**Background**

Our brand sells science kits to schools and parents. Teachers ask for a project that pupils build in one lesson and then watch walk. We need a self-assembly kit for a battery-driven tyrannosaur that walks on two legs and swings its arms. It will be made for us under contract.

**Goals**

- It walks across a level school table at 30 mm/s or more, without falling.
- Pupils aged 8 and over build it in a 60-minute lesson, with no tool beyond a small screwdriver.
- Pupils can see how the motion reaches the legs and arms.
- It reads at once as a tyrannosaur from the side.

**Constraints**

- Volume: 20,000 kits a year.
- Supply: 3 V from two standard AA cells, which the school provides and can change by hand. It needs an on/off switch.
- Size when walking: at most 280 mm long, 120 mm wide and 220 mm high.
- Mass: at most 150 g with cells.
- Packing: the unbuilt kit fits a flat bag of 180 by 250 mm.
- Use: indoors and dry, in short runs. Children will stall it and hold its feet.
- Safety: EN 71-1 and IEC 62115 for the stated age.
- Price: aim for 3 US dollars a kit ex works, without cells.

The maker is a contract factory for toys and teaching kits. It has injection moulding, metal stamping, woodworking, laser and die cutting, printing and packing. Its regular suppliers cover small motors, battery hardware, fasteners, foam, wire and springs.

# The design

**Standing on one foot**

A two-legged walker spends most of its time on one foot, so that comes first. At the limit of 150 g the toy weighs 1.5 N, and one foot has to carry it all. Wheels hidden in the feet would be easier, but then the legs would do nothing and the lesson would be lost. A linkage of several bars per leg would lift the foot better, but it needs four or five pivots a side, each with its own pin and friction.

I choose one rigid leg per side, driven at the hip and guided at the shoulder. The hip goes round in a small circle while a fork at the leg's upper end slides on a fixed pin 65 mm ahead of the motor shaft. The foot then lifts, swings forward and comes down. The two hips stand half a turn apart.

Each foot has two bars across it, 53 mm apart. They reach 34 mm outward and 27 mm inward from the leg. The inward part ends 11 mm beyond the toy's middle plane, so the weight lies inside a single foot. Over the outer tips the toy is 104 mm wide. The inner toes have to pass each other: the raised toe bar is 5.6 mm up at that moment and the standing one is 3.5 mm high where they cross, which leaves about 2 mm. The 0.5 mm side play at each hip lets the bars sag into that, so it has to be tested, and the inner toes cut lower if they touch.

The throw is 4.5 mm. It rocks the leg by asin(4.5/65), or 4 degrees each way. At the sole, 75 mm below the hip, that is 5.2 mm on top of the hip's own 4.5 mm. The two are out of step and add up to 8.9 mm each way. The feet change over a little off the ends of that stroke, so a step is about 17 mm. A longer throw would step farther, but the feet can already differ in pitch by 8 degrees, or 7 mm over the 53 mm between the bars. That mismatch grows with the throw and makes the toy rock as it changes feet.

**One shaft, four limbs**

Two motors would need something to keep the feet in step. One gear motor with a shaft out of both sides keeps them there for nothing. I take the common yellow 1:48 unit, which turns at 90 rpm free on 3 V and gives 0.02 N m running and 0.04 N m stalled. Lifting 1.5 N on a 4.5 mm throw takes 0.007 N m. Dry wood at a friction of 0.5 on a 10.5 mm hip radius takes 0.008 N m more. The sum of about 0.015 N m slows the shaft to some 57 rpm, and two 17 mm steps a turn then give 32 mm/s.

The motor lies along the body with its can toward the head. Its mass is then about 20 mm ahead of the shaft, and the cells on the back are about 10 mm ahead, both between the heel and toe bars. With the can toward the tail, the motor's mass would fall behind the heel bar.

For the hip I weigh a small crank pin against a large eccentric. A pin means a bought metal part and a way to fix it. An eccentric can be cut flat: two 21 mm discs a side sit on the shaft's flats, and the leg's 21.5 mm hole runs round the outer one. A 25.5 mm cap outside traps the leg, and a T-shaped key ties cap and discs together. The cap stops on the shaft's end, which leaves the inner disc 1.4 mm clear of the body. Two ribs on each side of the body hold the leg out over the outer disc.

The arms cost almost nothing extra. They pivot on the shoulder pin, and a screw in a lug on each fork rocks them about 15 degrees each way. The lug slides straight while the arm swings in an arc, so the screw's distance from the pin varies from 17 to 18 mm. The arm's hole is drawn out by that millimetre.

**What the price does to the material**

At 20,000 kits, every 20,000 dollars of tooling adds a dollar to the first year's kit, a third of the price aim. That rules out moulded limbs. I cut everything structural from one 2.5 mm basswood plywood, by laser, without tools. The 34 pieces should nest on two press-out sheets of 210 by 160 mm; only the four discs are cut right out of them. No shell covers them, which also leaves the mechanism in view.

Glue would not dry within the lesson, so the joints are pressed. Each slot is 0.2 mm shorter than its tab, twice the laser's scatter. Where a child rocks the piece, as at head, tail and foot bars, the slot or notch is also 0.1 mm narrower than the sheet. The discs would be too stiff to press on if they gripped the shaft all round, so each flat has one 1.5 mm nib. If wood crushes at 10 MPa, a disc needs 2 × 1.5 × 2.5 × 10 × 0.3, or about 22 N. The two of a side go on together, so a child has to push with about 45 N, which needs a test.

The shoulder pin is two slit strips pushed into each other. A dowel would be another purchase and could turn; the cross cannot turn in its cross-shaped holes. A 13 mm wide collar in its middle is shut between the side plates and centres it.

Sheet thickness matters most at the hip. Between ribs and cap there are 3 mm for a 2.5 mm leg. Side plate and leg both lie in that stack, so a sheet 0.2 mm too thick leaves only 0.1 mm, and the motor's own side float can take that. Each batch is therefore measured, and the slots and rib height are cut to suit.

**Body, wires and building**

Two side plates, a top plate, a belly plate and two bulkheads make a box 19 mm wide inside for the 18.8 mm gearbox. The window in each side plate clears the motor strap's hooks, which stand 1 mm farther out than the plates' inner faces.

The switch comes with the bought two-cell holder, which saves a part and its wiring. An 8 mm adhesive foam pad, die-cut, lifts the holder 1 mm over the side plates' backs. Two wires drop through a window in the top plate to the motor. They cross no joint.

Building starts on one side plate: pin, inner plates, wired motor, then the second side plate. Ribs, spacers and legs follow. Cap and discs are pressed on their key first and go through the leg on to the shaft as one piece. Arms, screws, shoulder caps, foot bars, head, tail, pad, holder and cells finish it. The cells lift out by hand.

**Against the brief**

- Speed, 30 mm/s: not shown. It is about 32 by the sum above, with little in hand and the fuse named below not yet counted. 30 mm/s needs 53 rpm, so cells and fuse may lose only (57 − 53)/90 × 3 = 0.13 V, and two AA cells of 0.15 ohm or more each lose 0.12 V at 0.4 A. The hip's friction must come down, with waxed discs say; to be tested with the fuse fitted.
- Walking without falling: to be tested. If low friction lets the shaft reach some 80 rpm, I expect it to rock harder. If it then falls, the foot bars must stand farther apart.
- Size: met. It is 253 mm long and 104 mm wide, and 187 mm high standing, about 194 at the top of a step.
- Mass, 150 g: 134 g with two 17 g cells, but 100 + 2 × 24 = 148 g with alkaline ones. That is too close to call met until a built toy is weighed.
- 3 V, two AA cells, switch: met.
- Stalling and held feet: not shown. A stall heats the motor with 3 V × 1 A = 3 W, so its temperature has to be measured up to the fuse's trip. The wood's part is at the end.
- Bag: the 210 by 160 mm sheets fit, but the nesting on them is still to be drawn; with the motor, holder and loose discs laid on them, to be tested.
- Build in 60 minutes: to be tested.
- No tool beyond a screwdriver: to be tested, as it hangs on the 45 N push and on the tabs. By the same sum each tab needs 2 × 2.5 × 2.5 × 10 × 0.3, or about 38 N, and the second side plate goes on over eight of them and the pin. If that is too much for a child, the nibs and the gripping ends of the slots must be narrower. The factory cuts the four discs right out and packs them loose, which adds a little handling. Broken out of a sheet, they would keep stubs that can rub in the leg, where (21.5 − 21)/2 leaves only 0.25 mm all round, and a child would have to sand them off.
- Visible motion: met. Fork and arm links show. Full caps would hide the discs that drive the legs, so each has three notches of 4 mm radius in its rim. They reach in to 12.75 − 4 = 8.75 mm from the cap's middle and bare the outer 1.75 mm of the disc, turning in the leg. They take about 30% of the rim; whether the rest still holds the leg has to be tested.
- Tyrannosaur profile: to be tested on pupils.
- EN 71-1 and IEC 62115: missed for want of a fuse, and otherwise to be tested. The screws have blunt ends and the gears are enclosed, but the cells are open and there is no fuse. A stalled motor draws about 1 A, which the wires bear. The holder still needs a resettable fuse between its two cells, one that carries the walking current but trips at a stall or when metal bridges the open tags. It adds to the price and may take all of the little speed in hand. Walking draws at least 0.015/0.04 of the stall current, or about 0.4 A, and such a fuse trips surely only at about twice what it holds, so its trip at a stall has to be tested, with worn cells too. Its rating has to be worked out, and so has its place in the bought holder, where the knife switch itself joins the cells. The model that follows doesn't have this fuse, and that holds up its release.
- Price: not costed. The single sheet material, the absence of moulds and the bought holder with switch serve it. A costing that includes the fuse is due before release.

The weakest wood is the fork's lower prong. If a child holds the toe and the motor stalls, about 9 N acts 20 mm from a neck 4 mm deep: 9 × 20 / (2.5 × 4²/6) is 27 MPa. That needs a test, and a deeper neck if it cracks. The arm screws bite only 2.5 mm of plywood, enough for a light arm's weight but not for repeated removal. An arm held at a stall puts about 9 N on its screw; that is to be tested too, and the lug doubled if the screw tears out.

design.py (build123d, millimetres) builds the pieces and their assembly, and ends with product, the parts list, where each made piece names the folder of its shop programs. Its other words: bodies: what moves as one, the first standing still; joins: how the copies of a body hold; joints: a tree, each at 0 in the pose drawn; holds_by: the pair that keeps a setting, or hand, or load; stops: copies that meet at the end of a range; loops: pins that close a linkage; rolls: how it runs on the floor; cables: drawn only; order: each copy with the way it comes from, and how far; show: about six seconds of the product at work; along: threaded on before the wire is fixed; yearly: how many are made in a year; spec: the ratings, loads, sizes and flows of such a product; drives: what moves each axis; balances: it walks, flies, swims or balances. Part 1 of 2:

FILE: design.py
"""Walking tyrannosaur: a press-fit plywood kit whose one gear motor works two legs and two arms."""
import math

from build123d import *


# Body frame: origin on the output shaft, u forward along the motor, y to the animal's left, v toward its back.

# ---- Sheet and fits
T = 2.5  # basswood plywood; the slots follow it, so it is set to each batch's measured thickness
GRIP = 0.2  # every slot is this much shorter than its tab: twice the laser's scatter
PINCH = 0.1  # a slot whose tab is rocked in use is this much narrower than the sheet, too
LEAD = 0.4  # lead-in on the corners of tabs
PLAY = 0.5  # running fit, wood on wood
TAB = 8

# ---- TT gear motor, 1:48, to that unit's standard sizes
GEARBOX_REAR, GEARBOX_FRONT, GEARBOX_H, GEARBOX_W, GEARBOX_R = -11.2, 25.8, 22.5, 18.8, 4
COLLAR_FRONT, COLLAR_W = 38, 17
CAN_FRONT, CAN_D, CAN_W = 47, 20, 15
END_CAP_FRONT, MOTOR_FRONT, END_BOSS_D = 51, 53, 10
SHAFT_D, SHAFT_FLATS, SHAFT_SPAN, SHAFT_FLAT_L, SHAFT_HOLE_D = 5.4, 3.6, 36.8, 8, 1.9
BOSS_D, BOSS_H = 7.2, 0.8
PEG_U, PEG_D, PEG_H = 11.2, 4, 2
MOUNT_U, MOUNT_PITCH, MOUNT_D = 20.6, 17.5, 3
CASE_SCREW_U, CASE_SCREW_PITCH, CASE_SCREW_HEAD, CASE_SCREW_SINK = 23.6, 11, 3.4, 1.5
EAR_L, EAR_T, EAR_HOLE_D = 5, 2.6, 2.8
HOOK_U, HOOK_L, HOOK_W, HOOK_H = 34, 4, 5, 2
STRAP_REAR, STRAP_W, STRAP_T, STRAP_R = 29.5, 11, 0.8, 2
STRAP_WAIST_U, STRAP_WAIST_W, STRAP_EYE = 39.5, 8, (5.5, 6)
SEAM_W = 0.3  # between the gearbox's two halves
MOTOR_TAG_Y, MOTOR_TAG_V, MOTOR_TAG_L, MOTOR_TAG_W = -4.5, 6.5, 3, 2

# ---- Body box
BOX_W, BOX_H = GEARBOX_W + 0.2, GEARBOX_H + 0.4  # room for the motor
SIDE_Y, SIDE_OUT = (BOX_W + T) / 2, BOX_W / 2 + T
DECK_V = (BOX_H + T) / 2
DECK_REAR, DECK_FRONT = -9, 65  # top and belly plates
TOP_TABS = [(DECK_REAR, -1), (14, 24), (50, DECK_FRONT)]
BELLY_TABS = [*TOP_TABS[:2], (49, 56.5)]
WIRE_WINDOW_U, WIRE_WINDOW = 57, (5, 9)
WINDOW_REAR, WINDOW_H = 26, 14
WINDOW_L = 30.5
SHAFT_CLEAR_D, PEG_HOLE_D = 8, PEG_D + 0.4
BACK_V, BACK_REAR = 21, 33  # the straight of the back, under the holder
NOTCH_REAR, NOTCH_FRONT, NOTCH_V = 53.5, 60, 19
BULKHEAD_H, BULKHEAD_NOTCH = 24, 3
TENON_L = T + 1  # of head and tail
FRONT_BULKHEAD, REAR_BULKHEAD = (76, -0.5), (-25, 6.5)
RIB_L, RIB_R = 30, 1  # two ribs a side keep the leg out on the outer disc
UPRIGHT_RIB, LOWER_RIB = (22.3, 0), (8, -18.6)

# ---- Hip: the leg rides on two eccentric discs, and a keyed cap traps it
THROW = 4.5  # a longer one lands the feet so far out of line that the toy rocks over at 90 rpm
HIP_CAP_D = 25.5
HIP_CAP_NOTCHES, HIP_CAP_NOTCH_R = 3, 4  # in the cap's rim, to bare the disc's edge as it turns in the leg
DISC_D = 21
NIB_W, SHAFT_EASE = 1.5, 0.1  # the shaft hole is eased on its round and grips by a nib on each flat, so that a thumb presses the hip on
KEY_HEAD, KEY_HEAD_R = (10, 2.5), 0.8
KEY_W, KEY_L = 5, 3 * T - 0.2  # through the cap and both discs
SHAFT_END = SHAFT_SPAN / 2
DISC_YS = (SHAFT_END - 1.5 * T, SHAFT_END - 0.5 * T)  # the outer disc is flush with the shaft
HIP_CAP_Y = SHAFT_END + T / 2  # the cap seats on the shaft's end, and that is the discs' stop
HIP_PLAY = PLAY  # between ribs and cap, so that a leg of thick sheet still runs free
RIB_H = SHAFT_END - T - HIP_PLAY - SIDE_OUT
LEG_Y = SHAFT_END - (T + HIP_PLAY) / 2

# ---- Shoulder: a fixed cross pin guides each leg's fork and is the arms' pivot
PIN_U = 65
PIN_W, JOURNAL_W, PIN_END_W = 11, 10.2, 7.5  # the cross in the body, under fork and arm, and in the cap
PIN_COLLAR_W = 13  # its middle, which the two side plates shut in
SPACER_D, SHOULDER_CAP_D = 19, 13.5
ARM_Y = LEG_Y + T + PLAY
PIN_STEP = ARM_Y + T / 2 + PLAY  # the cap stops here
PIN_END = PIN_STEP + T + 0.3
ARM_HOLE_D = 11

# ---- Leg: origin at the hip, x along the sole
SOLE = -75
FORK_ANGLE, FORK_L, FORK_HALF, FORK_SLOT = 42.5, 83.5, 9.3, JOURNAL_W + 0.6
FORK_ROOT = 51.5
BEAM_REAR, BEAM_CROTCH, BEAM_FRONT, PRONG_REAR = 15, 21.5, 47, 50
FORK_BLEND_R, LUG_BLEND_R, PRONG_TIP_R = 4, 1.5, 1.8
LUG_S, LUG_N = 66.5, 17  # the screw, along the fork and above it
LUG_W = 9  # passes under the cell holder
HEEL_X, TOE_X = -11, 42
POST_W, POST_H, POST_R = 9, 20, 4
HEEL_R = 3  # heel and claw curve up from the bars, so that a foot lands on a bar's whole length
FOOT_NOTCH_H, FOOT_HOLE_Z, FOOT_HOLE_H = 5, 13.5, 5
BAR_OUT, BAR_IN, BAR_BOSS_W, BAR_BOSS_H, BAR_BOSS_R = 34, 27, 6, 19, 3

# ---- Arm: origin on the shoulder pin
LEVER_ANGLE, LEVER_L, LEVER_W = 118, 17.2, 10.4
SCREW_D, SCREW_THREAD_L, SCREW_PITCH = 2.3, 4, 0.8
SCREW_STEP_D, SCREW_STEP_L = 3.5, T + 2 * PLAY  # the plain shoulder on which the arm runs
SCREW_L = SCREW_STEP_L + SCREW_THREAD_L
SCREW_HEAD_D, SCREW_HEAD_H = 5.5, 1.8
SCREW_FLANGE_H, SCREW_DOME_D = 0.5, 3.8
SCREW_LEAD, SCREW_END_D = 1.5 * SCREW_PITCH, 1.7  # the tapered first threads of its blunt end
PILOT_D, SCREW_CLEAR_D = 1.8, SCREW_STEP_D + 0.3
SCREW_Y = LEG_Y + T / 2 + SCREW_STEP_L  # the shoulder is drawn tight on the lug, and the arm keeps its end play
LEVER_REACH = math.hypot(LUG_S - PIN_U + THROW, LUG_N)  # the screw's furthest from the pin

# ---- Head: origin on the front bulkhead's face
UPPER_GUM, UPPER_TEETH = [(55, 14.3), (62.6, 3.2), (74, -7)], 12
LOWER_GUM, LOWER_TEETH = [(47.1, 1.3), (47.9, -4.5), (49.6, -10.4)], 5
TOOTH_H = 1.9
EYE, EYE_D = (58.8, 21.3), 3
EYELID_W, EYELID_DEPTH = 0.3, 0.3  # engraved, as slits this fine can't be cut through
EYELIDS = [[(57.2, 24.4), (60.2, 23.6), (61.5, 19.6)], [(56, 23.3), (57, 19.3), (60.3, 18.2)]]
NOSTRIL = [[(72.8, 4.3), (73.6, 1.5)], [(71.1, 2.6), (70.5, 5.2)]]

# ---- Holder for two AA cells (IEC R6) with knife switch: origin in the middle of its underside
HOLDER_L, HOLDER_W, HOLDER_H, HOLDER_WALL = 58, 32, 14, 1.2
HOLDER_U = 35
HOLDER_REAR_H, HOLDER_SIDE_H, HOLDER_CORNER_R, HOLDER_FOOT_R = 12, 7.5, 4, 2.5
CLIP_REAR, CLIP_FRONT, CLIP_TIP, CLIP_BARB = 8, 21.5, 0.5, 0.5
SIDE_RAMP_L, SIDE_RAMP_H, RELIEF_R = 10, 2.5, 1.5
CELL_D, CELL_L, CELL_NUB_D, CELL_NUB_H = 14.3, 50.3, 5.1, 1.2
CELL_CRIMP_AT, CELL_CRIMP_R = 1.5, 0.3  # the groove where the can is closed
CELL_Y, CELL_Z, TROUGH_D = 7.5, 8, 14.6
DIVIDER_H = 5  # between the cells
GUARD_T, BLADE_GAP = 1, 1.9  # the blade works between a guard wall and the rear wall
CONTACT_T, CONTACT_W, RIVET_D, RIVET_HEAD_D = 0.3, 6, 2, 4.6
TAG_Z, TAG_W, TAG_H = 3.5, 5.5, 6
TAG_WINDOW, TAG_WINDOW_DROP = (2.2, 1), 2.2
BLADE_L, BLADE_W, BLADE_T, BLADE_TIP_R = 32, 5.4, 0.5, 2
BLADE_BEAD_L, BLADE_BEAD_W, BLADE_BEAD_H = 21, 2.4, 0.4
JAW_W, JAW_T, JAW_H = 4, 0.4, 4.5  # low enough for the open blade to stand 1 clear
GAP_REAR = -HOLDER_L / 2 + GUARD_T
GAP_FRONT = GAP_REAR + BLADE_GAP
CELL_REAR, CELL_FRONT = GAP_FRONT + HOLDER_WALL + CONTACT_T, HOLDER_L / 2 - HOLDER_WALL - CONTACT_T
SPRING_L, SPRING_WIRE, SPRING_TIP_D = CELL_FRONT - CELL_REAR - CELL_L, 0.5, 4  # 6 long when free
BLADE_FRONT = GAP_FRONT - JAW_T - BLADE_BEAD_H
PAD_U, PAD_L, PAD_W, PAD_T, PAD_R = 37, 34, BOX_W - 1, 8, 2  # between the side plates
PAD_V = DECK_V + T / 2
HOLDER_V = PAD_V + PAD_T
WIRE_D = 1.2

# ---- Pose
CRANK_ANGLE = 89  # the right throw, from u toward v; the left one is opposite
SWITCH_OPEN, SWITCH_WIDE = 23, 138  # the blade as it stands, and where it meets the tray


def polar(length, angle):
    return Vector(length, 0).rotate(Axis.Z, angle)


def bearing(way):
    return math.degrees(math.atan2(way.Y, way.X))


def lug(hip):
    """Where the arm's screw lies for that place of the hip."""
    return hip + Vector(LUG_S, LUG_N).rotate(Axis.Z, bearing(PIN - hip))


RIGHT, LEFT = -1, 1
PIN = Vector(PIN_U, 0)
HIP = {side: polar(-side * THROW, CRANK_ANGLE) for side in (RIGHT, LEFT)}
FORK = {side: bearing(PIN - HIP[side]) for side in HIP}
SCREW = {side: lug(HIP[side]) for side in HIP}
LEVER = {side: bearing(SCREW[side] - PIN) for side in HIP}
TILT = FORK_ANGLE - FORK[LEFT]  # the left foot stands flat
BODY = Pos(0, 0, -SOLE - HIP[LEFT].rotate(Axis.Z, TILT).Y) * Rot(0, -TILT, 0)
HOLDER = BODY * Pos(HOLDER_U, 0, HOLDER_V)


# ---- Sketches that several pieces share
def outline(*runs):
    """A closed outline. Each run goes on from the last one's end: one point is a line, two an arc, more a spline."""
    with BuildSketch() as sketch:
        with BuildLine():
            start = runs[-1][-1]
            for run in runs:
                {1: Line, 2: ThreePointArc}.get(len(run), Spline)(start, *run)
                start = run[-1]
        make_face()
    return sketch.sketch


def corners_at(sketch, *points):
    return [sketch.vertices().sort_by_distance(Vector(point))[0] for point in points]


def tab(width, length=T):
    """A tab that stands on the origin and points along y, with its lead-in."""
    with BuildSketch() as sketch:
        Rectangle(width, length, align=(Align.CENTER, Align.MIN))
        chamfer(sketch.vertices().group_by(Axis.Y)[-1], LEAD)
    return sketch.sketch


def slot(length, width=T):
    """The hole, along x, that grips a tab as wide as length."""
    with BuildSketch() as sketch:
        Rectangle(length - GRIP, width)
    return sketch.sketch


def cross_hole(width):
    with BuildSketch() as sketch:
        add(slot(width))
        add(slot(width), rotation=90)
    return sketch.sketch


def root(way):
    """The tenon and two lugs by which head and tail hold in a bulkhead; way is +1 or -1 along x."""
    with BuildSketch() as sketch:
        add(tab(TAB, TENON_L), rotation=-90 * way)
        with GridLocations(0, BULKHEAD_H - BULKHEAD_NOTCH - GRIP / 2, 1, 2):
            add(tab(BULKHEAD_NOTCH + GRIP / 2), rotation=-90 * way)
    return sketch.sketch


def teeth(gum, count, side):
    """Runs for a row of even teeth on the arc through the three points of gum."""
    arc = Edge.make_three_point_arc(*gum)
    points = []
    for k in range(1, 2 * count + 1):
        along = k / (2 * count)
        point = arc @ along + (arc % along).rotate(Axis.Z, 90 * side) * TOOTH_H * (k % 2)
        points.append([(point.X, point.Y)])
    return points


def double_d(diameter, flats):
    """A round section with two flats that lie along x."""
    with BuildSketch() as sketch:
        Circle(diameter / 2)
        Rectangle(diameter + 1, flats, mode=Mode.INTERSECT)
    return sketch.sketch


def shaft_hole():
    """The TT motor's shaft section, with a nib on each flat that crushes as it is pressed on."""
    with BuildSketch() as sketch:
        add(double_d(SHAFT_D + SHAFT_EASE, SHAFT_FLATS))
        with GridLocations(0, SHAFT_FLATS, 1, 2):
            Rectangle(NIB_W, GRIP, mode=Mode.SUBTRACT)
    return sketch.sketch


def across(x):
    """The plane square to x, with y and z as its axes."""
    return Plane.YZ.offset(x)


# ---- Plywood
def make_side_plate():
    with BuildPart() as plate:
        with BuildSketch():
            add(outline(
                [(NOTCH_REAR, NOTCH_V)], [(NOTCH_REAR, BACK_V)], [(BACK_REAR, BACK_V)],
                [(29.5, 20.6), (25, 19.6), (20, 19.2), (15, 19.7), (9, 20.8), (0, BACK_V), (-10, 20.9), (-19, 20.3), (-26, 18.5), (-32, 14), (-35, 6.5), (-33.5, 0), (-29, -6), (-22.5, -9)],
                [(-18.5, -14.5), (-14, -18.5), (-9, -20.5)],
                [(-3, -20.7), (5, -22), (15, -24), (24.5, -24.3)],
                [(29, -22.7), (35, -21), (45, -20), (55, -21.2), (62, -21.7)],
                [(68, -18.3), (74.5, -14.3), (78.5, -12.5)],
                [(81.5, -7.5), (82.5, -1.5), (81.5, 4), (78, 9.5), (72, 14.5), (66, 18.3), (NOTCH_FRONT, 20.5)],
                [(NOTCH_FRONT, NOTCH_V)]))
            Circle(SHAFT_CLEAR_D / 2, mode=Mode.SUBTRACT)
            with Locations((PEG_U, 0)):
                Circle(PEG_HOLE_D / 2, mode=Mode.SUBTRACT)
            with Locations((WINDOW_REAR + WINDOW_L / 2, 0)):
                Rectangle(WINDOW_L, WINDOW_H, mode=Mode.SUBTRACT)
            with Locations(PIN):
                add(cross_hole(PIN_W), mode=Mode.SUBTRACT)
            for v, tabs in ((DECK_V, TOP_TABS), (-DECK_V, BELLY_TABS)):
                for rear, front in tabs:
                    with Locations(((rear + front) / 2, v)):
                        add(slot(front - rear), mode=Mode.SUBTRACT)
            with Locations(FRONT_BULKHEAD, REAR_BULKHEAD, UPRIGHT_RIB):
                add(slot(TAB), rotation=90, mode=Mode.SUBTRACT)
            with Locations(LOWER_RIB):
                add(slot(TAB), mode=Mode.SUBTRACT)
        extrude(amount=T / 2, both=True)
    return plate.part


def deck(tabs):
    """The strip above or below the motor, with its tabs on both sides."""
    with BuildSketch() as sketch:
        with Locations(((DECK_REAR + DECK_FRONT) / 2, 0)):
            Rectangle(DECK_FRONT - DECK_REAR, BOX_W)
        for rear, front in tabs:
            with Locations(((rear + front) / 2, BOX_W / 2)):
                add(tab(front - rear))
        mirror(about=Plane.XZ)
    return sketch.sketch


def make_top_plate():
    with BuildPart() as plate:
        with BuildSketch():
            add(deck(TOP_TABS))
            with Locations((WIRE_WINDOW_U, 0)):
                Rectangle(*WIRE_WINDOW, mode=Mode.SUBTRACT)
        extrude(amount=T / 2, both=True)
    return plate.part


def make_belly_plate():
    with BuildPart() as plate:
        extrude(deck(BELLY_TABS), amount=T / 2, both=True)
    return plate.part


def make_bulkhead():
    with BuildPart() as bulkhead:
        with BuildSketch():
            Rectangle(BOX_W, BULKHEAD_H)
            with PolarLocations(BOX_W / 2, 2):
                add(tab(TAB), rotation=-90)
            add(slot(TAB, T - PINCH), rotation=90, mode=Mode.SUBTRACT)
            with GridLocations(0, BULKHEAD_H - BULKHEAD_NOTCH, 1, 2):
                Rectangle(T - PINCH, BULKHEAD_NOTCH, mode=Mode.SUBTRACT)
        extrude(amount=T / 2, both=True)
    return bulkhead.part


def make_head():
    half = BULKHEAD_H / 2
    with BuildPart() as head:
        with BuildSketch():
            add(outline(
                [(2.5, 12.6), (5.5, 15), (9, 20), (13, 25.5), (17, 29.5), (20.5, 32), (25, 34), (29.5, 37), (34.5, 38.8), (39.5, 39.7), (43, 40)],
                [(48.5, 36.5), (53, 33.5), (57, 29.5)],
                [(60.5, 29), (63.5, 27.3), (64.8, 23.5), (66.5, 20.3), (69.5, 17.5), (72.3, 14), (73.5, 9), (76.5, 3.5), (79, -1.5), (78.8, -5.5), (76.8, -7.6), (74.5, -8)],
                [UPPER_GUM[-1]], *teeth(UPPER_GUM[::-1], UPPER_TEETH, 1),
                [(52.8, 15.2), (49.3, 13.7), (45.5, 10)],
                [(47, 8.3), (48, 5.5), (48.8, 3)],
                [LOWER_GUM[0]], *teeth(LOWER_GUM, LOWER_TEETH, 1),
                [(50.7, -12), (51.8, -15.5), (54.8, -19.8)],
                [(54, -21.6), (50.7, -21.7), (48.2, -20.3)],
                [(45, -12.5), (42, -6.8), (38, 0.8), (34.5, 5.5), (31.5, 8.5)],
                [(29.5, 8.5)], [(26.3, 3.8), (21.5, 0.5)], [(19, -2.7), (14.5, -5.8)], [(11.5, -8.3), (7.5, -10.2)], [(3.8, -11.6), (0, -half)],
                [(0, half)]))
            add(root(-1))
            with Locations(EYE):
                Circle(EYE_D / 2, mode=Mode.SUBTRACT)
            add(outline(*NOSTRIL), mode=Mode.SUBTRACT)
        extrude(amount=T / 2, both=True)
        with BuildSketch(Plane.XY.offset(T / 2)):
            for lid in EYELIDS:
                SlotArc(Edge.make_three_point_arc(*lid), EYELID_W)
        extrude(amount=-EYELID_DEPTH, mode=Mode.SUBTRACT)
    return head.part


def make_tail():
    half = BULKHEAD_H / 2
    with BuildPart() as tail:
        with BuildSketch():
            add(outline(
                [(-10, 12.5), (-21, 13.3), (-35, 13), (-54, 11.3), (-68.5, 10.8), (-78.5, 12.5), (-87, 15.7), (-94, 21), (-98.5, 26.7), (-101, 32.5), (-101.8, 35.2)],
                [(-102.6, 35.9), (-103.3, 35.2)],
                [(-103, 31), (-101.5, 25.3), (-98.7, 19.4), (-95.8, 15.2), (-91, 10.4), (-84, 6), (-71.5, 2.2), (-46.5, -2.4), (-14, -8.7), (0, -half)],
                [(0, half)]))
            add(root(1))
        extrude(amount=T / 2, both=True)
    return tail.part


def make_leg_rib():
    with BuildPart() as rib:
        with BuildSketch() as sketch:
            Rectangle(RIB_L, RIB_H, align=(Align.CENTER, Align.MIN))
            fillet(sketch.vertices().group_by(Axis.Y)[-1], RIB_R)
            add(tab(TAB), rotation=180)
        extrude(amount=T / 2, both=True)
    return rib.part


def make_eccentric_disc():
    with BuildPart() as disc:
        with BuildSketch():
            Circle(DISC_D / 2)
            add(slot(KEY_W), mode=Mode.SUBTRACT)
            with Locations((0, -THROW)):
                add(shaft_hole(), mode=Mode.SUBTRACT)
        extrude(amount=T / 2, both=True)
    return disc.part


def make_hip_cap():
    with BuildPart() as cap:
        with BuildSketch():
            Circle(HIP_CAP_D / 2)
            with PolarLocations(HIP_CAP_D / 2, HIP_CAP_NOTCHES):
                Circle(HIP_CAP_NOTCH_R, mode=Mode.SUBTRACT)
            add(slot(KEY_W), mode=Mode.SUBTRACT)
        extrude(amount=T / 2, both=True)
    return cap.part


def make_hip_key():
    with BuildPart() as key:
        with BuildSketch() as sketch:
            Rectangle(*KEY_HEAD, align=(Align.CENTER, Align.MIN))
            fillet(sketch.vertices().group_by(Axis.Y)[-1], KEY_HEAD_R)
            add(tab(KEY_W, KEY_L), rotation=180)
        extrude(amount=T / 2, both=True)
    return key.part


def fork():
    """The beam, the two prongs and the screw's lug; x runs from the hip through the shoulder pin."""
    lug_rear, lug_front = LUG_S - LUG_W / 2, LUG_S + LUG_W / 2
    with BuildSketch() as sketch:
        Polygon((BEAM_REAR, 0), (BEAM_FRONT, 0), (PRONG_REAR, -FORK_HALF), (FORK_L, -FORK_HALF), (FORK_L, FORK_HALF), (BEAM_REAR, FORK_HALF), align=None)
        with Locations((LUG_S, LUG_N / 2)):
            SlotCenterToCenter(LUG_N, LUG_W, rotation=90)
        with Locations((FORK_L, 0)):
            SlotOverall(2 * (FORK_L - FORK_ROOT), FORK_SLOT, mode=Mode.SUBTRACT)
        fillet(corners_at(sketch, (BEAM_FRONT, 0), (PRONG_REAR, -FORK_HALF), (lug_rear, FORK_HALF)), FORK_BLEND_R)
        fillet(corners_at(sketch, (lug_front, FORK_HALF)), LUG_BLEND_R)
        fillet(sketch.vertices().group_by(Axis.X)[-1], PRONG_TIP_R)
        with Locations((LUG_S, LUG_N)):
            Circle(PILOT_D / 2, mode=Mode.SUBTRACT)
    return sketch.sketch


def make_leg():
    heel, post = HEEL_X - POST_W / 2, HEEL_X + POST_W / 2
    beam_top, beam_bottom, beam_inner = ((v.X, v.Y) for v in (Vector(s, n).rotate(Axis.Z, FORK_ANGLE) for s, n in ((BEAM_REAR, FORK_HALF), (BEAM_CROTCH, 0), (BEAM_CROTCH, FORK_HALF))))
    with BuildPart() as leg:
        with BuildSketch() as sketch:
            add(outline(
                [(-3, 15.2), (-9.5, 11.5), (-15, 5.5), (-18, -0.5), (-18.5, -6), (-17, -11), (-13, -13.8), (-5, -15.8), (5, -17.8), (14, -18.7), (21.5, -18.5)],  # haunch
                [(18.5, -21.5), (17, -27), (16.8, -34), (15.5, -40), (12, -44.5)],  # calf
                [(12, -49), (14.5, -54), (18.5, -57), (20, -59.5), (19, -62.3)],  # hock
                [(6, -63), (post, -65.3)], [(post, SOLE + POST_H)], [(heel, SOLE + POST_H)], [(heel, SOLE)], [(HEEL_X + T, SOLE)],  # heel post
                [(15, -70.5), (TOE_X - T, SOLE)], [(TOE_X, SOLE)],  # arch
                [(48, -73.8), (52.5, -71.5)], [(54.5, -72)], [(53.5, -67.8), (48, -65.3)],  # lower claw
                [(49, -63.3)], [(48, -62)], [(48.3, -59), (49.7, -57.2), (52, -55.8)], [(52.5, -54.8)],
                [(50.5, -53.2), (47.5, -52.7), (44, -54.5), (41, -56.6), (37.5, -55.8), (34, -54), (30, -53), (27.7, -51), (27, -46.5), (28.7, -41.5)],  # upper claw and instep
                [(43, -21)], [(46.5, -17.6), (48, -15.7), (48.9, -13.7)], [(47.8, -9.5), (45, -5.8)],  # shin and knee
                [(41.5, -5.3), (38, -2.7), (30, 3.7), (23, 8.8), (17.7, 11.3), (15.8, 13), beam_bottom],  # thigh
                [beam_inner], [beam_top]))
            fillet(corners_at(sketch, (heel, SOLE + POST_H), (post, SOLE + POST_H)), POST_R)
            fillet(corners_at(sketch, (heel, SOLE)), HEEL_R)
            add(fork(), rotation=FORK_ANGLE)
            Circle((DISC_D + PLAY) / 2, mode=Mode.SUBTRACT)
            with Locations((HEEL_X, SOLE), (TOE_X, SOLE)):
                Rectangle(T - PINCH, FOOT_NOTCH_H - PINCH, align=(Align.CENTER, Align.MIN), mode=Mode.SUBTRACT)  # the bar's tapered toe wedges in it
                with Locations((0, FOOT_HOLE_Z)):
                    add(slot(FOOT_HOLE_H), rotation=90, mode=Mode.SUBTRACT)
        extrude(amount=T / 2, both=True)
    return leg.part


def make_foot_bar():
    """x runs outward from the leg's outer face; the inner toe reaches past the body's middle."""
    with BuildPart() as bar:
        with BuildSketch() as sketch:
            add(outline(
                [(BAR_OUT, 0)],
                [(32.5, 1.4), (28, 3), (21, 3.9), (12, 4.5), (8.3, 5.8), (6.4, 8.4), (BAR_BOSS_W, 11)],
                [(BAR_BOSS_W, BAR_BOSS_H)], [(0, BAR_BOSS_H)], [(0, FOOT_NOTCH_H)], [(-T, FOOT_NOTCH_H)],
                [(-4.5, 4), (-8, 3.4), (-14, 3), (-22, 2.4), (-26, 1.5), (-T - BAR_IN, 0.3)], [(-T - BAR_IN, 0)]))
            fillet(corners_at(sketch, (BAR_BOSS_W, BAR_BOSS_H)), BAR_BOSS_R)
            with Locations((0, FOOT_HOLE_Z)):
                add(tab(FOOT_HOLE_H, T + LEAD), rotation=90)  # grips through the whole leg
        extrude(amount=T / 2, both=True)
    return bar.part


def make_pin_strip():
    """Two of these slide into each other and make the cross-shaped shoulder pin."""
    seat = SIDE_OUT + T
    steps = [(0, PIN_COLLAR_W), (BOX_W / 2, PIN_COLLAR_W), (BOX_W / 2, PIN_W), (seat, PIN_W), (seat + LEAD, JOURNAL_W), (PIN_STEP, JOURNAL_W), (PIN_STEP, PIN_END_W), (PIN_END, PIN_END_W)]
    with BuildPart() as strip:
        with BuildSketch() as sketch:
            Polygon(*[(x, -w / 2) for x, w in steps], *[(x, w / 2) for x, w in steps[::-1]], align=None)
            chamfer(sketch.vertices().group_by(Axis.X)[-1], LEAD)
            mirror(about=Plane.YZ)
            Rectangle(PIN_END, T - PINCH, align=(Align.MIN, Align.CENTER), mode=Mode.SUBTRACT)
        extrude(amount=T / 2, both=True)
    return strip.part


def make_shoulder_spacer():
    with BuildPart() as spacer:
        with BuildSketch():
            Circle(SPACER_D / 2)
            add(cross_hole(PIN_W), mode=Mode.SUBTRACT)
        extrude(amount=T / 2, both=True)
    return spacer.part


def make_shoulder_cap():
    with BuildPart() as cap:
        with BuildSketch():
            Circle(SHOULDER_CAP_D / 2)
            add(cross_hole(PIN_END_W), mode=Mode.SUBTRACT)
        extrude(amount=T / 2, both=True)
    return cap.part


def make_arm():
    with BuildPart() as arm:
        with BuildSketch():
            add(outline(
                [(-12.2, 1.5), (-11.8, -3.8), (-9, -8), (-4, -12.8), (-0.5, -17), (3, -23.5), (6.5, -30.8)],  # back of the upper arm
                [(9.5, -32), (15, -31.1), (21, -28.2), (27, -23), (32, -18.1)],  # elbow and forearm
                [(37, -17.3), (42, -18.8), (47, -21.3), (49.6, -23.7)], [(49.1, -27), (50, -29), (52.7, -30)], [(54, -33), (54.5, -36.5)],  # palm, thumb and claw
                [(56, -35.5)], [(54.7, -27.5), (52.5, -19.8)], [(44, -13.7), (35, -9.3)],  # back of the hand
                [(28, -13.5), (22, -16.3), (16, -17.9), (12, -19.8)],
                [(10.7, -15.5), (10.9, -11), (11.5, -5), (11.2, 0.5), (9, 5.3), (5, 9), (-0.5, 11)],  # front of the shoulder
                [(-9.6, 6.6)]))
            with Locations(Rot(0, 0, LEVER_ANGLE)):
                SlotCenterPoint((LEVER_L / 2, 0), (LEVER_L, 0), LEVER_W)
                # the screw's hole is drawn out, since the lug runs straight while the lever swings
                SlotCenterPoint(((LUG_N + LEVER_REACH) / 2, 0), (LEVER_REACH, 0), SCREW_CLEAR_D, mode=Mode.SUBTRACT)
            Circle(ARM_HOLE_D / 2, mode=Mode.SUBTRACT)
        extrude(amount=T / 2, both=True)
    return arm.part


def make_pad():
    """A block of firm EVA foam, adhesive on both faces, between the top plate's clean face and the holder."""
    with BuildPart() as pad:
        with BuildSketch():
            RectangleRounded(PAD_L, PAD_W, PAD_R)
        extrude(amount=PAD_T / 2, both=True)
    return pad.part


# ---- Bought: TT gear motor, in the body frame
def motor_section(diameter, flats):
    with BuildSketch() as sketch:
        add(double_d(diameter, flats), rotation=90)
    return sketch.sketch


def make_gearbox():
    with BuildPart() as gearbox:
        with BuildSketch(Plane.XZ) as side:
            with Locations((GEARBOX_REAR, 0)):
                Rectangle(GEARBOX_FRONT - GEARBOX_REAR, GEARBOX_H, align=(Align.MIN, Align.CENTER))
            fillet(side.vertices().group_by(Axis.X)[0], GEARBOX_R)
        extrude(amount=GEARBOX_W / 2, both=True)
        with BuildSketch(across(GEARBOX_FRONT)):  # collar round the can
            add(motor_section(GEARBOX_H - 0.1, COLLAR_W))
            add(motor_section(CAN_D, CAN_W), mode=Mode.SUBTRACT)
        extrude(amount=COLLAR_FRONT - GEARBOX_FRONT)
        with BuildSketch(Plane.XZ):  # seam
            with Locations((GEARBOX_REAR, 0)):
                Rectangle(COLLAR_FRONT - GEARBOX_REAR, GEARBOX_H, align=(Align.MIN, Align.CENTER))
            with Locations((GEARBOX_REAR + SEAM_W, 0)):
                RectangleRounded(2 * (COLLAR_FRONT - GEARBOX_REAR), GEARBOX_H - 2 * SEAM_W, GEARBOX_R - SEAM_W, align=(Align.MIN, Align.CENTER), mode=Mode.SUBTRACT)
        extrude(amount=SEAM_W / 2, both=True, mode=Mode.SUBTRACT)
        with BuildSketch(Plane.XZ):  # rear ear
            with Locations((GEARBOX_REAR - EAR_L / 2, 0)):
                Rectangle(EAR_L, EAR_L)
                Circle(EAR_HOLE_D / 2, mode=Mode.SUBTRACT)
        extrude(amount=EAR_T / 2, both=True)
        with BuildSketch(Plane.XZ):
            Circle(BOSS_D / 2)
        extrude(amount=GEARBOX_W / 2 + BOSS_H, both=True)
        with BuildSketch(Plane.XZ):
            with Locations((PEG_U, 0)):
                Circle(PEG_D / 2)
        extrude(amount=-GEARBOX_W / 2 - PEG_H)
        with Locations(*[(HOOK_U, side * (COLLAR_W + HOOK_H) / 2, 0) for side in (RIGHT, LEFT)]):
            Box(HOOK_L, HOOK_H, HOOK_W)
        chamfer(gearbox.edges().filter_by(Axis.Z).filter_by(lambda e: abs(e.center().Y) > COLLAR_W / 2 + 1 and e.center().X > HOOK_U), HOOK_H - STRAP_T)
        with BuildSketch(Plane.XZ):  # the shaft's bore and the mounting holes
            Circle((SHAFT_D + 0.1) / 2)
            with Locations((MOUNT_U, MOUNT_PITCH / 2), (MOUNT_U, -MOUNT_PITCH / 2)):
                Circle(MOUNT_D / 2)
        extrude(amount=GEARBOX_W, both=True, mode=Mode.SUBTRACT)
        with BuildSketch(Plane.XZ.offset(GEARBOX_W / 2)):  # wells of the two case screws
            with Locations((CASE_SCREW_U, CASE_SCREW_PITCH / 2), (CASE_SCREW_U, -CASE_SCREW_PITCH / 2)):
                Circle(CASE_SCREW_HEAD / 2)
        extrude(amount=-CASE_SCREW_SINK, mode=Mode.SUBTRACT)
    return gearbox.part


def make_output_shaft():
    with BuildPart() as shaft:
        Cylinder(SHAFT_D / 2, SHAFT_SPAN)
        with GridLocations(0, SHAFT_FLATS + SHAFT_D, 1, 2):
            with Locations((0, 0, SHAFT_END), (0, 0, -SHAFT_END)):
                Box(SHAFT_D, SHAFT_D, 2 * SHAFT_FLAT_L, mode=Mode.SUBTRACT)
        heights = shaft.edges().group_by(Axis.Z)
        chamfer(heights[0] + heights[-1], 0.3)
        with Locations((0, 0, SHAFT_END), (0, 0, -SHAFT_END)):
            Cylinder(SHAFT_HOLE_D / 2, 2 * (SHAFT_FLAT_L - 1), mode=Mode.SUBTRACT)
    return shaft.part


def make_motor_can():
    with BuildPart() as can:
        with BuildSketch(across(GEARBOX_FRONT)):
            add(motor_section(CAN_D, CAN_W))
        extrude(amount=CAN_FRONT - GEARBOX_FRONT)
    return can.part


def make_motor_end_cap():
    with BuildPart() as cap:
        with BuildSketch(across(CAN_FRONT)):
            add(motor_section(CAN_D, CAN_W))
        extrude(amount=END_CAP_FRONT - CAN_FRONT)
        with BuildSketch(across(END_CAP_FRONT)):
            Circle(END_BOSS_D / 2)
        extrude(amount=MOTOR_FRONT - END_CAP_FRONT)
    return cap.part


def make_motor_strap():
    """The clear band that hangs on the gearbox's two hooks and holds the can in."""
    with BuildPart() as strap:
        with BuildSketch() as band:
            with Locations((STRAP_REAR, 0)):
                Rectangle(MOTOR_FRONT + STRAP_T - STRAP_REAR, COLLAR_W + 2 * STRAP_T, align=(Align.MIN, Align.CENTER))
                Rectangle(MOTOR_FRONT - STRAP_REAR, COLLAR_W, align=(Align.MIN, Align.CENTER), mode=Mode.SUBTRACT)
            fillet(band.vertices().group_by(Axis.X)[-2], STRAP_R)
            fillet(band.vertices().group_by(Axis.X)[-1], STRAP_R + STRAP_T)
        extrude(amount=STRAP_W / 2, both=True)
        with BuildSketch(Plane.XZ):
            with Locations((HOOK_U - HOOK_L / 2, 0)):
                Rectangle(*STRAP_EYE, align=(Align.MIN, Align.CENTER))
            with Locations((STRAP_WAIST_U, 0)):  # it narrows over the can
                Rectangle(MOTOR_FRONT, 2 * STRAP_W, align=(Align.MIN, Align.CENTER))
                Rectangle(MOTOR_FRONT, STRAP_WAIST_W, align=(Align.MIN, Align.CENTER), mode=Mode.SUBTRACT)
        extrude(amount=COLLAR_W, both=True, mode=Mode.SUBTRACT)
    return strap.part


def make_motor_tag():
    with BuildPart() as tag:
        with BuildSketch() as sketch:
            Rectangle(MOTOR_TAG_L, MOTOR_TAG_W, align=(Align.MIN, Align.CENTER))
            fillet(sketch.vertices().group_by(Axis.X)[-1], 0.8)
            with Locations((MOTOR_TAG_L - MOTOR_TAG_W / 2, 0)):
                Circle(0.5, mode=Mode.SUBTRACT)
        extrude(amount=CONTACT_T / 2, both=True)
    return tag.part


# ---- Bought: cell holder with knife switch, in the holder's frame
def holder_section(height):
    with BuildSketch() as sketch:
        Rectangle(HOLDER_W, height, align=(Align.CENTER, Align.MIN))
        fillet(sketch.vertices().group_by(Axis.Y)[0], HOLDER_FOOT_R)
        fillet(sketch.vertices().group_by(Axis.Y)[-1], HOLDER_CORNER_R)
    return sketch.sketch


def make_holder_tray():
    rear, front = GAP_FRONT + HOLDER_WALL, HOLDER_L / 2 - HOLDER_WALL
    half, lip = HOLDER_W / 2, CELL_Y + CELL_D / 2 - CLIP_BARB
    with BuildPart() as tray:
        with BuildSketch(across(rear)):  # a trough for each cell, with a wall that curls over it
            with BuildLine():
                Polyline((lip + CLIP_TIP, HOLDER_H), (lip, HOLDER_H), (lip, DIVIDER_H), (0, DIVIDER_H), (0, 0), (half, 0), (half, CELL_Z))
                TangentArc((half, CELL_Z), (lip + CLIP_TIP, HOLDER_H), tangent=(0, 1))
            make_face()
            fillet(vertices().sort_by_distance((half, 0, 0))[0], HOLDER_FOOT_R)
            with Locations((CELL_Y, CELL_Z)):
                Circle(TROUGH_D / 2, mode=Mode.SUBTRACT)
            mirror(about=Plane.YZ)
        extrude(amount=front - rear)
        with BuildSketch(Plane.XZ) as reliefs:  # of each wall only a clip stays at full height
            Polygon((rear, HOLDER_SIDE_H + SIDE_RAMP_H), (rear + SIDE_RAMP_L, HOLDER_SIDE_H), (CLIP_REAR, HOLDER_SIDE_H), (CLIP_REAR, HOLDER_H), (rear, HOLDER_H), align=None)
            with Locations((CLIP_FRONT, HOLDER_SIDE_H)):
                Rectangle(front - CLIP_FRONT, HOLDER_H, align=(Align.MIN, Align.MIN))
            fillet(reliefs.vertices().group_by(Axis.Y)[0], RELIEF_R)
        extrude(amount=HOLDER_W, both=True, mode=Mode.SUBTRACT)
        with BuildSketch(across(front)):
            add(holder_section(HOLDER_H))
        extrude(amount=HOLDER_WALL)
        with BuildSketch(across(rear)):
            add(holder_section(HOLDER_REAR_H))
        extrude(amount=-HOLDER_L / 2 - rear)
        with BuildSketch(across(GAP_REAR)):  # the blade's gap, shut on the left, where it stops the open blade
            with Locations((HOLDER_W / 2 - HOLDER_WALL, CELL_Z - BLADE_W / 2 - JAW_T)):
                Rectangle(HOLDER_W, HOLDER_H, align=(Align.MAX, Align.MIN))
        extrude(amount=BLADE_GAP, mode=Mode.SUBTRACT)
        for x, z in ((GAP_FRONT, CELL_Z), (front, TAG_Z)):  # rivet holes
            with BuildSketch(across(x)):
                with Locations((CELL_Y, z), (-CELL_Y, z)):
                    Circle(RIVET_D / 2)
            extrude(amount=HOLDER_WALL, mode=Mode.SUBTRACT)
    return tray.part


def spring_rivet():
    """The stud on a contact whose head holds a spring's end coil; it stands on z = 0."""
    with BuildPart() as stud:
        Cylinder(RIVET_D / 2, SPRING_WIRE, align=(Align.CENTER, Align.CENTER, Align.MIN))
        with Locations((0, 0, SPRING_WIRE)):
            Cylinder(RIVET_D / 2 + SPRING_WIRE, CONTACT_T, align=(Align.CENTER, Align.CENTER, Align.MIN))
    return stud.part


def make_plus_tag():
    """A cell's front contact, its rivet through the wall and the eye for the wire; origin on the wall's outer face."""
    with BuildPart() as tag:
        with BuildSketch(across(-HOLDER_WALL)):
            SlotCenterPoint((0, (CELL_Z - TAG_Z) / 2), (0, 0), RIVET_D + 1)
            with Locations((0, CELL_Z - TAG_Z)):
                Circle(CONTACT_W / 2)
        extrude(amount=-CONTACT_T)
        with BuildSketch(across(0)):
            Circle(RIVET_D / 2)
        extrude(amount=-HOLDER_WALL)
        with BuildSketch(across(0)):  # round-topped plate, with a window under the eye
            Circle(TAG_W / 2)
            Rectangle(TAG_W, TAG_H - TAG_W / 2, align=(Align.CENTER, Align.MAX))
            with Locations((0, -TAG_WINDOW_DROP)):
                Rectangle(*TAG_WINDOW, mode=Mode.SUBTRACT)
        extrude(amount=CONTACT_T)
        with BuildSketch(across(CONTACT_T)):
            Circle(RIVET_D / 2 + 0.5)
            Circle(WIRE_D / 2, mode=Mode.SUBTRACT)
        extrude(amount=2 * CONTACT_T)
    return tag.part


def make_minus_tag():
    with BuildPart() as tag:
        add(make_plus_tag())
        with Locations(Location((-HOLDER_WALL - CONTACT_T, 0, CELL_Z - TAG_Z), (0, -90, 0))):
            add(spring_rivet())
    return tag.part


def make_holder_spring():
    """A cell's conical spring, pressed nearly flat."""
    base, tip = CONTACT_W / 2, SPRING_TIP_D / 2
    with BuildPart() as spring:
        with BuildSketch(Plane.XZ):
            Polygon((RIVET_D / 2, 0), (base, 0), (base, SPRING_WIRE), (tip, SPRING_L), (tip - SPRING_WIRE, SPRING_L), (base - SPRING_WIRE, SPRING_WIRE), (RIVET_D / 2, SPRING_WIRE), align=None)
        revolve(axis=Axis.Z)
    return spring.part


def make_switch_rivet():
    """The left cell's rear contact, which is also the blade's pivot."""
    steps = [(CELL_REAR, CONTACT_W), (CELL_REAR - CONTACT_T, RIVET_D), (GAP_FRONT, RIVET_HEAD_D), (BLADE_FRONT, RIVET_D), (BLADE_FRONT - BLADE_T, RIVET_HEAD_D), (GAP_REAR + 0.1, 0)]
    with BuildPart() as rivet:
        for (start, diameter), (end, _) in zip(steps, steps[1:]):
            with BuildSketch(across(start)):
                Circle(diameter / 2)
            extrude(amount=end - start)
    return rivet.part


def make_switch_jaw():
    """The right cell's rear contact, riveted to the sprung fork that takes the blade."""
    grip = BLADE_T + BLADE_BEAD_H - 0.04
    with BuildPart() as jaw:
        with BuildSketch(Plane.XZ) as clip:
            with Locations((GAP_FRONT, -BLADE_W / 2 - JAW_T)):
                Rectangle(grip + 2 * JAW_T, JAW_H, align=(Align.MAX, Align.MIN))
            with Locations((GAP_FRONT - JAW_T, -BLADE_W / 2)):
                Rectangle(grip, 2 * BLADE_W, align=(Align.MAX, Align.MIN), mode=Mode.SUBTRACT)
            chamfer(clip.vertices().group_by(Axis.Y)[-1].sort_by(Axis.X)[1:3], 0.3)
        extrude(amount=JAW_W / 2, both=True)
        with BuildSketch(across(GAP_FRONT)):
            Circle(RIVET_D / 2)
        extrude(amount=HOLDER_WALL)
        with BuildSketch(across(CELL_REAR)):
            Circle(CONTACT_W / 2)
        extrude(amount=-CONTACT_T)
        with Locations(Location((CELL_REAR, 0, 0), (0, 90, 0))):
            add(spring_rivet())
    return jaw.part


def make_switch_blade():
    with BuildPart() as blade:
        with BuildSketch(across(BLADE_FRONT)) as sketch:
            Rectangle(BLADE_L, BLADE_W, align=(Align.MAX, Align.CENTER))
            fillet(sketch.vertices().group_by(Axis.X)[0], BLADE_TIP_R)
            Circle(BLADE_W / 2)
            Circle(RIVET_D / 2 + 0.03, mode=Mode.SUBTRACT)
        extrude(amount=-BLADE_T)
        with BuildSketch(across(BLADE_FRONT)):  # stiffening bead
            with Locations((-BLADE_L / 2, 0)):
                SlotOverall(BLADE_BEAD_L, BLADE_BEAD_W)
        extrude(amount=BLADE_BEAD_H, taper=40)
    return blade.part


# ---- Bought: cells and screws
def make_cell():
    """AA cell, IEC R6."""
    with BuildPart() as cell:
        Cylinder(CELL_D / 2, CELL_L - CELL_NUB_H, align=(Align.CENTER, Align.CENTER, Align.MIN))
        fillet(cell.edges().filter_by(GeomType.CIRCLE), 0.5)
        Cylinder(CELL_NUB_D / 2, CELL_L, align=(Align.CENTER, Align.CENTER, Align.MIN))
        with Locations((0, 0, CELL_CRIMP_AT)):
            Torus(CELL_D / 2, CELL_CRIMP_R, mode=Mode.SUBTRACT)
    return cell.part


def make_screw():
    """Cross-recessed washer-head tapping screw with a plain shoulder and a blunt end."""
    with BuildPart() as screw:
        with BuildSketch(Plane.XZ) as section:
            Polygon((0, -SCREW_L), (SCREW_END_D / 2, -SCREW_L), (SCREW_D / 2, SCREW_LEAD - SCREW_L), (SCREW_D / 2, -SCREW_STEP_L),
                    (SCREW_STEP_D / 2, -SCREW_STEP_L), (SCREW_STEP_D / 2, 0), (SCREW_HEAD_D / 2, 0), (SCREW_HEAD_D / 2, SCREW_FLANGE_H),
                    (SCREW_DOME_D / 2, SCREW_FLANGE_H), (SCREW_DOME_D / 2, SCREW_HEAD_H), (0, SCREW_HEAD_H), align=None)
            fillet(corners_at(section, (SCREW_DOME_D / 2, SCREW_HEAD_H)), 0.9)
        revolve(axis=Axis.Z)
        for plane in (Plane.XZ, Plane.YZ):
            with BuildSketch(plane):
                Polygon((-0.4, 0.4), (0.4, 0.4), (1.3, SCREW_HEAD_H), (-1.3, SCREW_HEAD_H), align=None)  # cross recess
            extrude(amount=0.28, both=True, mode=Mode.SUBTRACT)
    return screw.part


# ---- Places
def upright(point, y, angle=0):
    """A flat piece that stands lengthwise in the body, at (u, v) and y."""
    u, v, *_ = point
    return BODY * Pos(u, y, v) * Rot(0, -angle, 0) * Rot(90, 0, 0)


def edgewise(side):
    """Turns a flat piece that would stand lengthwise so that its y points out of that side."""
    return Rot(-90 * side, 0, 0)


def on_hip(side, y):
    """On that side's eccentric, with x along the key and y along the throw."""
    return upright(HIP[side], side * y, bearing(HIP[side]) - 90)


def on_leg(side):
    return upright(HIP[side], side * LEG_Y, FORK[side] - FORK_ANGLE)


def on_foot(side, x):
    return on_leg(side) * Pos(x, SOLE, -side * T / 2) * Rot(0, 90 * side, 0)


def on_bulkhead(place):
    return BODY * Pos(place[0], 0, place[1]) * Plane.YZ.location


def at(u, y, v, frame=BODY):
    return list((frame * Pos(u, y, v)).position)


def way(u, y, v):
    return list(Vector(u, y, v).rotate(Axis.Y, -TILT).normalized())

if __name__ == "__main__":
    side_plate, bulkhead, leg_rib = make_side_plate(), make_bulkhead(), make_leg_rib()
    disc, hip_cap, hip_key, leg, foot_bar = make_eccentric_disc(), make_hip_cap(), make_hip_key(), make_leg(), make_foot_bar()
    pin_strip, spacer, arm, shoulder_cap, screw = make_pin_strip(), make_shoulder_spacer(), make_arm(), make_shoulder_cap(), make_screw()
    motor_tag, spring, cell = make_motor_tag(), make_holder_spring(), make_cell()
    sides = (RIGHT, LEFT)
    assembly = Compound(children=[
        *[upright((0, 0), side * SIDE_Y) * side_plate for side in sides],  # Side plate
        BODY * Pos(0, 0, DECK_V) * make_top_plate(),  # Top plate-1
        BODY * Pos(0, 0, -DECK_V) * make_belly_plate(),  # Belly plate-1
        *[on_bulkhead(place) * bulkhead for place in (FRONT_BULKHEAD, REAR_BULKHEAD)],  # Bulkhead
        upright(Vector(FRONT_BULKHEAD) + (T / 2, 0), 0) * make_head(),  # Head-1
        upright(Vector(REAR_BULKHEAD) - (T / 2, 0), 0) * make_tail(),  # Tail-1
        *[upright(place, side * SIDE_OUT, angle) * edgewise(side) * leg_rib for side in sides for place, angle in ((UPRIGHT_RIB, 90), (LOWER_RIB, 0))],  # Leg rib
        *[on_hip(side, y) * disc for side in sides for y in DISC_YS],  # Eccentric disc
        *[on_hip(side, HIP_CAP_Y) * hip_cap for side in sides],  # Hip cap
        *[on_hip(side, HIP_CAP_Y + T / 2) * edgewise(side) * hip_key for side in sides],  # Hip key
        *[on_leg(side) * leg for side in sides],  # Leg
        *[on_foot(side, x) * foot_bar for side in sides for x in (HEEL_X, TOE_X)],  # Foot bar
        upright(PIN, 0) * Rot(0, 90, 0) * pin_strip,  # Pin strip-1
        upright(PIN, 0, 90) * Rot(0, -90, 0) * pin_strip,  # Pin strip-2
        *[upright(PIN, side * (SIDE_OUT + T / 2)) * spacer for side in sides],  # Shoulder spacer
        *[upright(PIN, side * ARM_Y, LEVER[side] - LEVER_ANGLE) * arm for side in sides],  # Arm
        *[upright(PIN, side * (PIN_STEP + T / 2)) * shoulder_cap for side in sides],  # Shoulder cap
        *[upright(SCREW[side], side * SCREW_Y) * Rot(90 + 90 * side, 0, 0) * screw for side in sides],  # Arm screw
        BODY * make_gearbox(),  # Gearbox-1
        upright((0, 0), 0, CRANK_ANGLE - 90) * make_output_shaft(),  # Output shaft-1
        BODY * make_motor_can(),  # Motor can-1
        BODY * make_motor_end_cap(),  # Motor end cap-1
        BODY * make_motor_strap(),  # Motor strap-1
        *[BODY * Pos(END_CAP_FRONT, MOTOR_TAG_Y, v) * motor_tag for v in (MOTOR_TAG_V, -MOTOR_TAG_V)],  # Motor tag
        BODY * Pos(PAD_U, 0, PAD_V + PAD_T / 2) * make_pad(),  # Pad-1
        HOLDER * make_holder_tray(),  # Holder tray-1
        HOLDER * Pos(HOLDER_L / 2, -CELL_Y, TAG_Z) * make_plus_tag(),  # Plus tag-1
        HOLDER * Pos(HOLDER_L / 2, CELL_Y, TAG_Z) * make_minus_tag(),  # Minus tag-1
        HOLDER * Pos(CELL_REAR, -CELL_Y, CELL_Z) * Rot(0, 90, 0) * spring,  # Holder spring-1
        HOLDER * Pos(CELL_FRONT, CELL_Y, CELL_Z) * Rot(0, -90, 0) * spring,  # Holder spring-2
        HOLDER * Pos(0, CELL_Y, CELL_Z) * make_switch_rivet(),  # Switch rivet-1
        HOLDER * Pos(0, -CELL_Y, CELL_Z) * make_switch_jaw(),  # Switch jaw-1
        HOLDER * Pos(0, CELL_Y, CELL_Z) * Rot(-SWITCH_OPEN, 0, 0) * make_switch_blade(),  # Switch blade-1
        HOLDER * Pos(CELL_REAR + SPRING_L, -CELL_Y, CELL_Z) * Rot(0, 90, 0) * cell,  # Cell-1
        HOLDER * Pos(CELL_FRONT - SPRING_L, CELL_Y, CELL_Z) * Rot(0, -90, 0) * cell,  # Cell-2
    ])


# ---- The product
def plywood(name):
    return {"folder": name.lower().replace(" ", "_"), "material": "plywood", "finish": "#eee8de plywood"}


def wire(finish, points):
    """A lead through points in the body frame."""
    ways = [Vector(points[min(k + 1, len(points) - 1)]) - Vector(points[max(k - 1, 0)]) for k in range(len(points))]
    return {"d": WIRE_D, "finish": finish, "through": [["frame", at(*p), way(*w)] for p, w in zip(points, ways)]}


def swing(side):
    """How far a turn of the crank rocks that arm from where it stands."""
    angles = [LEVER[side] - bearing(lug(polar(THROW, angle)) - PIN) for angle in range(360)]
    return [math.floor(min(angles)), math.ceil(max(angles))]


def put(copies, direction, travel):
    return {"put": copies, "from": direction, "travel": travel}


MOTOR = "TT gear motor 1:48, 3 to 6 V, 90 rpm at 3 V, double shaft"
CELL_HOLDER = "battery holder 2 x AA with knife switch"
MOTOR_PARTS = ["Gearbox-1", "Output shaft-1", "Motor can-1", "Motor end cap-1", "Motor strap-1", "Motor tag-1", "Motor tag-2"]
HOLDER_PARTS = ["Holder tray-1", "Plus tag-1", "Minus tag-1", "Holder spring-1", "Holder spring-2", "Switch rivet-1", "Switch jaw-1", "Switch blade-1"]
INNER_PLATES = ["Top plate-1", "Belly plate-1", "Bulkhead-1", "Bulkhead-2"]
LIMBS = [(RIGHT, "right", 1), (LEFT, "left", 2)]
ACROSS = [0, 1, 0]
CELL_GRAMS = 17  # zinc-carbon
STEP, SHOW_TURNS = 17, 4  # each turn of the crank makes two steps
TAG_U, TAG_V = HOLDER_U + HOLDER_L / 2 + 3 * CONTACT_T, HOLDER_V + TAG_Z
TERMINAL_U = END_CAP_FRONT + MOTOR_TAG_L
RED_WIRE = [(TAG_U, -CELL_Y, TAG_V), (67, -18, 27), (68, -24.5, 30.5), (71, -27.5, 35), (76, -26, 37), (82.5, -20, 36), (91, -13, 32.5), (95, -9, 29.5), (94.5, -4.5, 25),
            (89, -2.5, 22), (79.5, -1, 17.5), (69, 0.5, 15), (60.5, 0, 15.5), (56, -1.5, 12.5), (TERMINAL_U, MOTOR_TAG_Y, MOTOR_TAG_V)]
BLUE_WIRE = [(TAG_U, CELL_Y, TAG_V), (67.5, -6.5, 26.5), (69, -14, 29), (73, -19, 32.5), (81.5, -23, 34.5), (90, -22, 34.5), (94.5, -17, 32.5), (95, -12, 27.5),
             (90, -6.5, 20.5), (83, -3, 15.5), (76, 0.5, 14.5), (68, 2.5, 14.5), (61, 3, 15.5), (56.5, 2.5, 12), (56.5, 1, 5), (56.5, -1.5, -1.5), (TERMINAL_U, MOTOR_TAG_Y, -MOTOR_TAG_V)]

product = {
    "name": "Walking tyrannosaur kit",
    "yearly": 20000,
    "pieces": {
        **{name: plywood(name) for name in ("Side plate", "Top plate", "Belly plate", "Bulkhead", "Head", "Tail", "Leg rib", "Eccentric disc", "Hip cap", "Hip key", "Leg", "Foot bar", "Pin strip", "Shoulder spacer", "Arm", "Shoulder cap")},
        "Pad": {"folder": "pad", "material": "foam", "finish": "white foam"},
        "Gearbox": {"bought": MOTOR, "material": "ABS", "finish": "#e8c414 plastic", "grams": 11.5},
        "Output shaft": {"bought": MOTOR, "material": "acetal (POM)", "finish": "white plastic", "grams": 1.5},
        "Motor can": {"bought": MOTOR, "material": "steel DC01", "finish": "zinc steel", "grams": 15.6},
        "Motor end cap": {"bought": MOTOR, "material": "PA6", "finish": "black plastic", "grams": 1.3},
        "Motor strap": {"bought": MOTOR, "material": "PVC", "finish": "clear", "grams": 0.6},
        "Motor tag": {"bought": MOTOR, "material": "brass C260", "finish": "brass"},
        "Holder tray": {"bought": CELL_HOLDER, "material": "ABS", "finish": "black plastic", "grams": 7},  # sold in PP too, but ABS takes the pad's adhesive
        "Plus tag": {"bought": CELL_HOLDER, "material": "steel DC01", "finish": "nickel"},
        "Minus tag": {"bought": CELL_HOLDER, "material": "steel DC01", "finish": "nickel"},
        "Holder spring": {"bought": CELL_HOLDER, "material": "spring steel", "finish": "nickel"},
        "Switch rivet": {"bought": CELL_HOLDER, "material": "brass C260", "finish": "nickel", "grams": 0.3},
        "Switch jaw": {"bought": CELL_HOLDER, "material": "phosphor bronze", "finish": "nickel"},
        "Switch blade": {"bought": CELL_HOLDER, "material": "steel DC01", "finish": "#68666c steel", "grams": 0.8},
        "Cell": {"bought": "CELL AA", "finish": "#c4122a paint", "grams": CELL_GRAMS},
        "Arm screw": {"bought": "washer-head cross-recess shoulder tapping screw 2.3x4, shoulder 3.5x3.5, blunt end", "material": "cold-heading steel C10C", "finish": "zinc steel", "grams": 0.5,
                      "threads": [{"male": True, "d": SCREW_D, "pitch": -SCREW_PITCH, "from": [0, 0, -SCREW_STEP_L], "to": [0, 0, -SCREW_L]}]},
    },
    "bodies": {
        "frame": ["Side plate-1", "Side plate-2"],
        "crank": ["Output shaft-1", *[f"Eccentric disc-{k}" for k in (1, 2, 3, 4)], "Hip cap-1", "Hip cap-2", "Hip key-1", "Hip key-2"],
        **{f"{name} leg": [f"Leg-{k}", f"Foot bar-{2 * k - 1}", f"Foot bar-{2 * k}", f"Arm screw-{k}"] for _, name, k in LIMBS},
        **{f"{name} arm": [f"Arm-{k}"] for _, name, k in LIMBS},
        "blade": ["Switch blade-1"],
    },
    "joins": [
        *[[plate, f"Side plate-{k}", "press"] for plate in INNER_PLATES for k in (1, 2)],
        ["Head-1", "Bulkhead-1", "press"], ["Tail-1", "Bulkhead-2", "press"], ["Pin strip-1", "Pin strip-2", "press"],
        *[[f"Pin strip-{n}", f"{piece}-{k}", "press"] for n in (1, 2) for piece in ("Side plate", "Shoulder spacer", "Shoulder cap") for k in (1, 2)],
        *[[f"{piece}-{n}", f"{seat}-{k}", "press"] for piece, seat in (("Leg rib", "Side plate"), ("Foot bar", "Leg"), ("Eccentric disc", "Hip key")) for k in (1, 2) for n in (2 * k - 1, 2 * k)],
        *[[f"Eccentric disc-{n}", "Output shaft-1", "press"] for n in (1, 2, 3, 4)],
        *[[f"Hip cap-{k}", f"Hip key-{k}", "press"] for k in (1, 2)],
        *[["Pad-1", piece, "glue"] for piece in ("Top plate-1", "Holder tray-1")],  # the pad's own adhesive, no glue is applied
        *[[f"Cell-{k}", "Holder tray-1", "snap"] for k in (1, 2)],
    ],
    "joints": [
        {"name": "crank", "type": "hinge", "on": "frame", "moves": "crank", "at": at(0, 0, 0), "axis": ACROSS},
        *[{"name": f"{name} hip", "type": "hinge", "on": "crank", "moves": f"{name} leg", "at": at(HIP[side].X, side * LEG_Y, HIP[side].Y), "axis": ACROSS} for side, name, _ in LIMBS],
        *[{"name": f"{name} shoulder", "type": "hinge", "on": "frame", "moves": f"{name} arm", "at": at(PIN_U, side * ARM_Y, 0), "axis": ACROSS, "range": swing(side)} for side, name, _ in LIMBS],
        {"name": "switch", "type": "hinge", "on": "frame", "moves": "blade", "at": at(BLADE_FRONT - BLADE_T / 2, CELL_Y, CELL_Z, HOLDER), "axis": way(-1, 0, 0), "range": [-SWITCH_OPEN, SWITCH_WIDE - SWITCH_OPEN], "holds_by": ["Switch rivet-1", "Switch blade-1"]},
    ],
    "stops": [{"joint": "switch", "at": -SWITCH_OPEN, "between": ["Switch blade-1", "Switch jaw-1"]},
              {"joint": "switch", "at": SWITCH_WIDE - SWITCH_OPEN, "between": ["Switch blade-1", "Holder tray-1"]}],
    "loops": [  # the fork on the shoulder pin, then the screw in the arm's drawn-out hole
        *[{"between": [f"{name} leg", "frame"], "type": "slot", "at": at(PIN_U, side * LEG_Y, 0), "axis": ACROSS, "along": way(polar(1, FORK[side]).X, 0, polar(1, FORK[side]).Y)} for side, name, _ in LIMBS],
        *[{"between": [f"{name} arm", f"{name} leg"], "type": "slot", "at": at(SCREW[side].X, side * ARM_Y, SCREW[side].Y), "axis": ACROSS, "along": way(polar(1, LEVER[side]).X, 0, polar(1, LEVER[side]).Y)} for side, name, _ in LIMBS],
    ],
    # The gear motor is a 130-size motor behind a crown and three spur stages; its inside is the unit's own.
    # On 3 V it stalls at half the 0.078 N m that it gives on 6 V, and turns at 90 rpm when free.
    "drives": [{"joint": "crank", "by": ["Gearbox-1", "Output shaft-1"], "rated": 0.02, "peak": 0.04, "speed": 540}],
    "balances": True,
    "rolls": {"along": [1, 0, 0], "wheels": []},
    # One rail: 3 V from two AA cells in series, 0.15 A running free, about 0.4 A walking and 1 A stalled. No board, brake, encoder or sensor.
    # The wires bear the stall current; the resettable fuse between the cells is still to be worked out.
    # Right cell's plus > plus tag > red wire > motor > blue wire > minus tag > left cell's minus.
    # The knife switch joins the two cells at the rear and is the stop. The wires are 26 AWG, good for 2 A;
    # both drop through the top plate's window and cross no joint.
    "cables": [wire("red plastic", RED_WIRE), wire("blue plastic", BLUE_WIRE)],
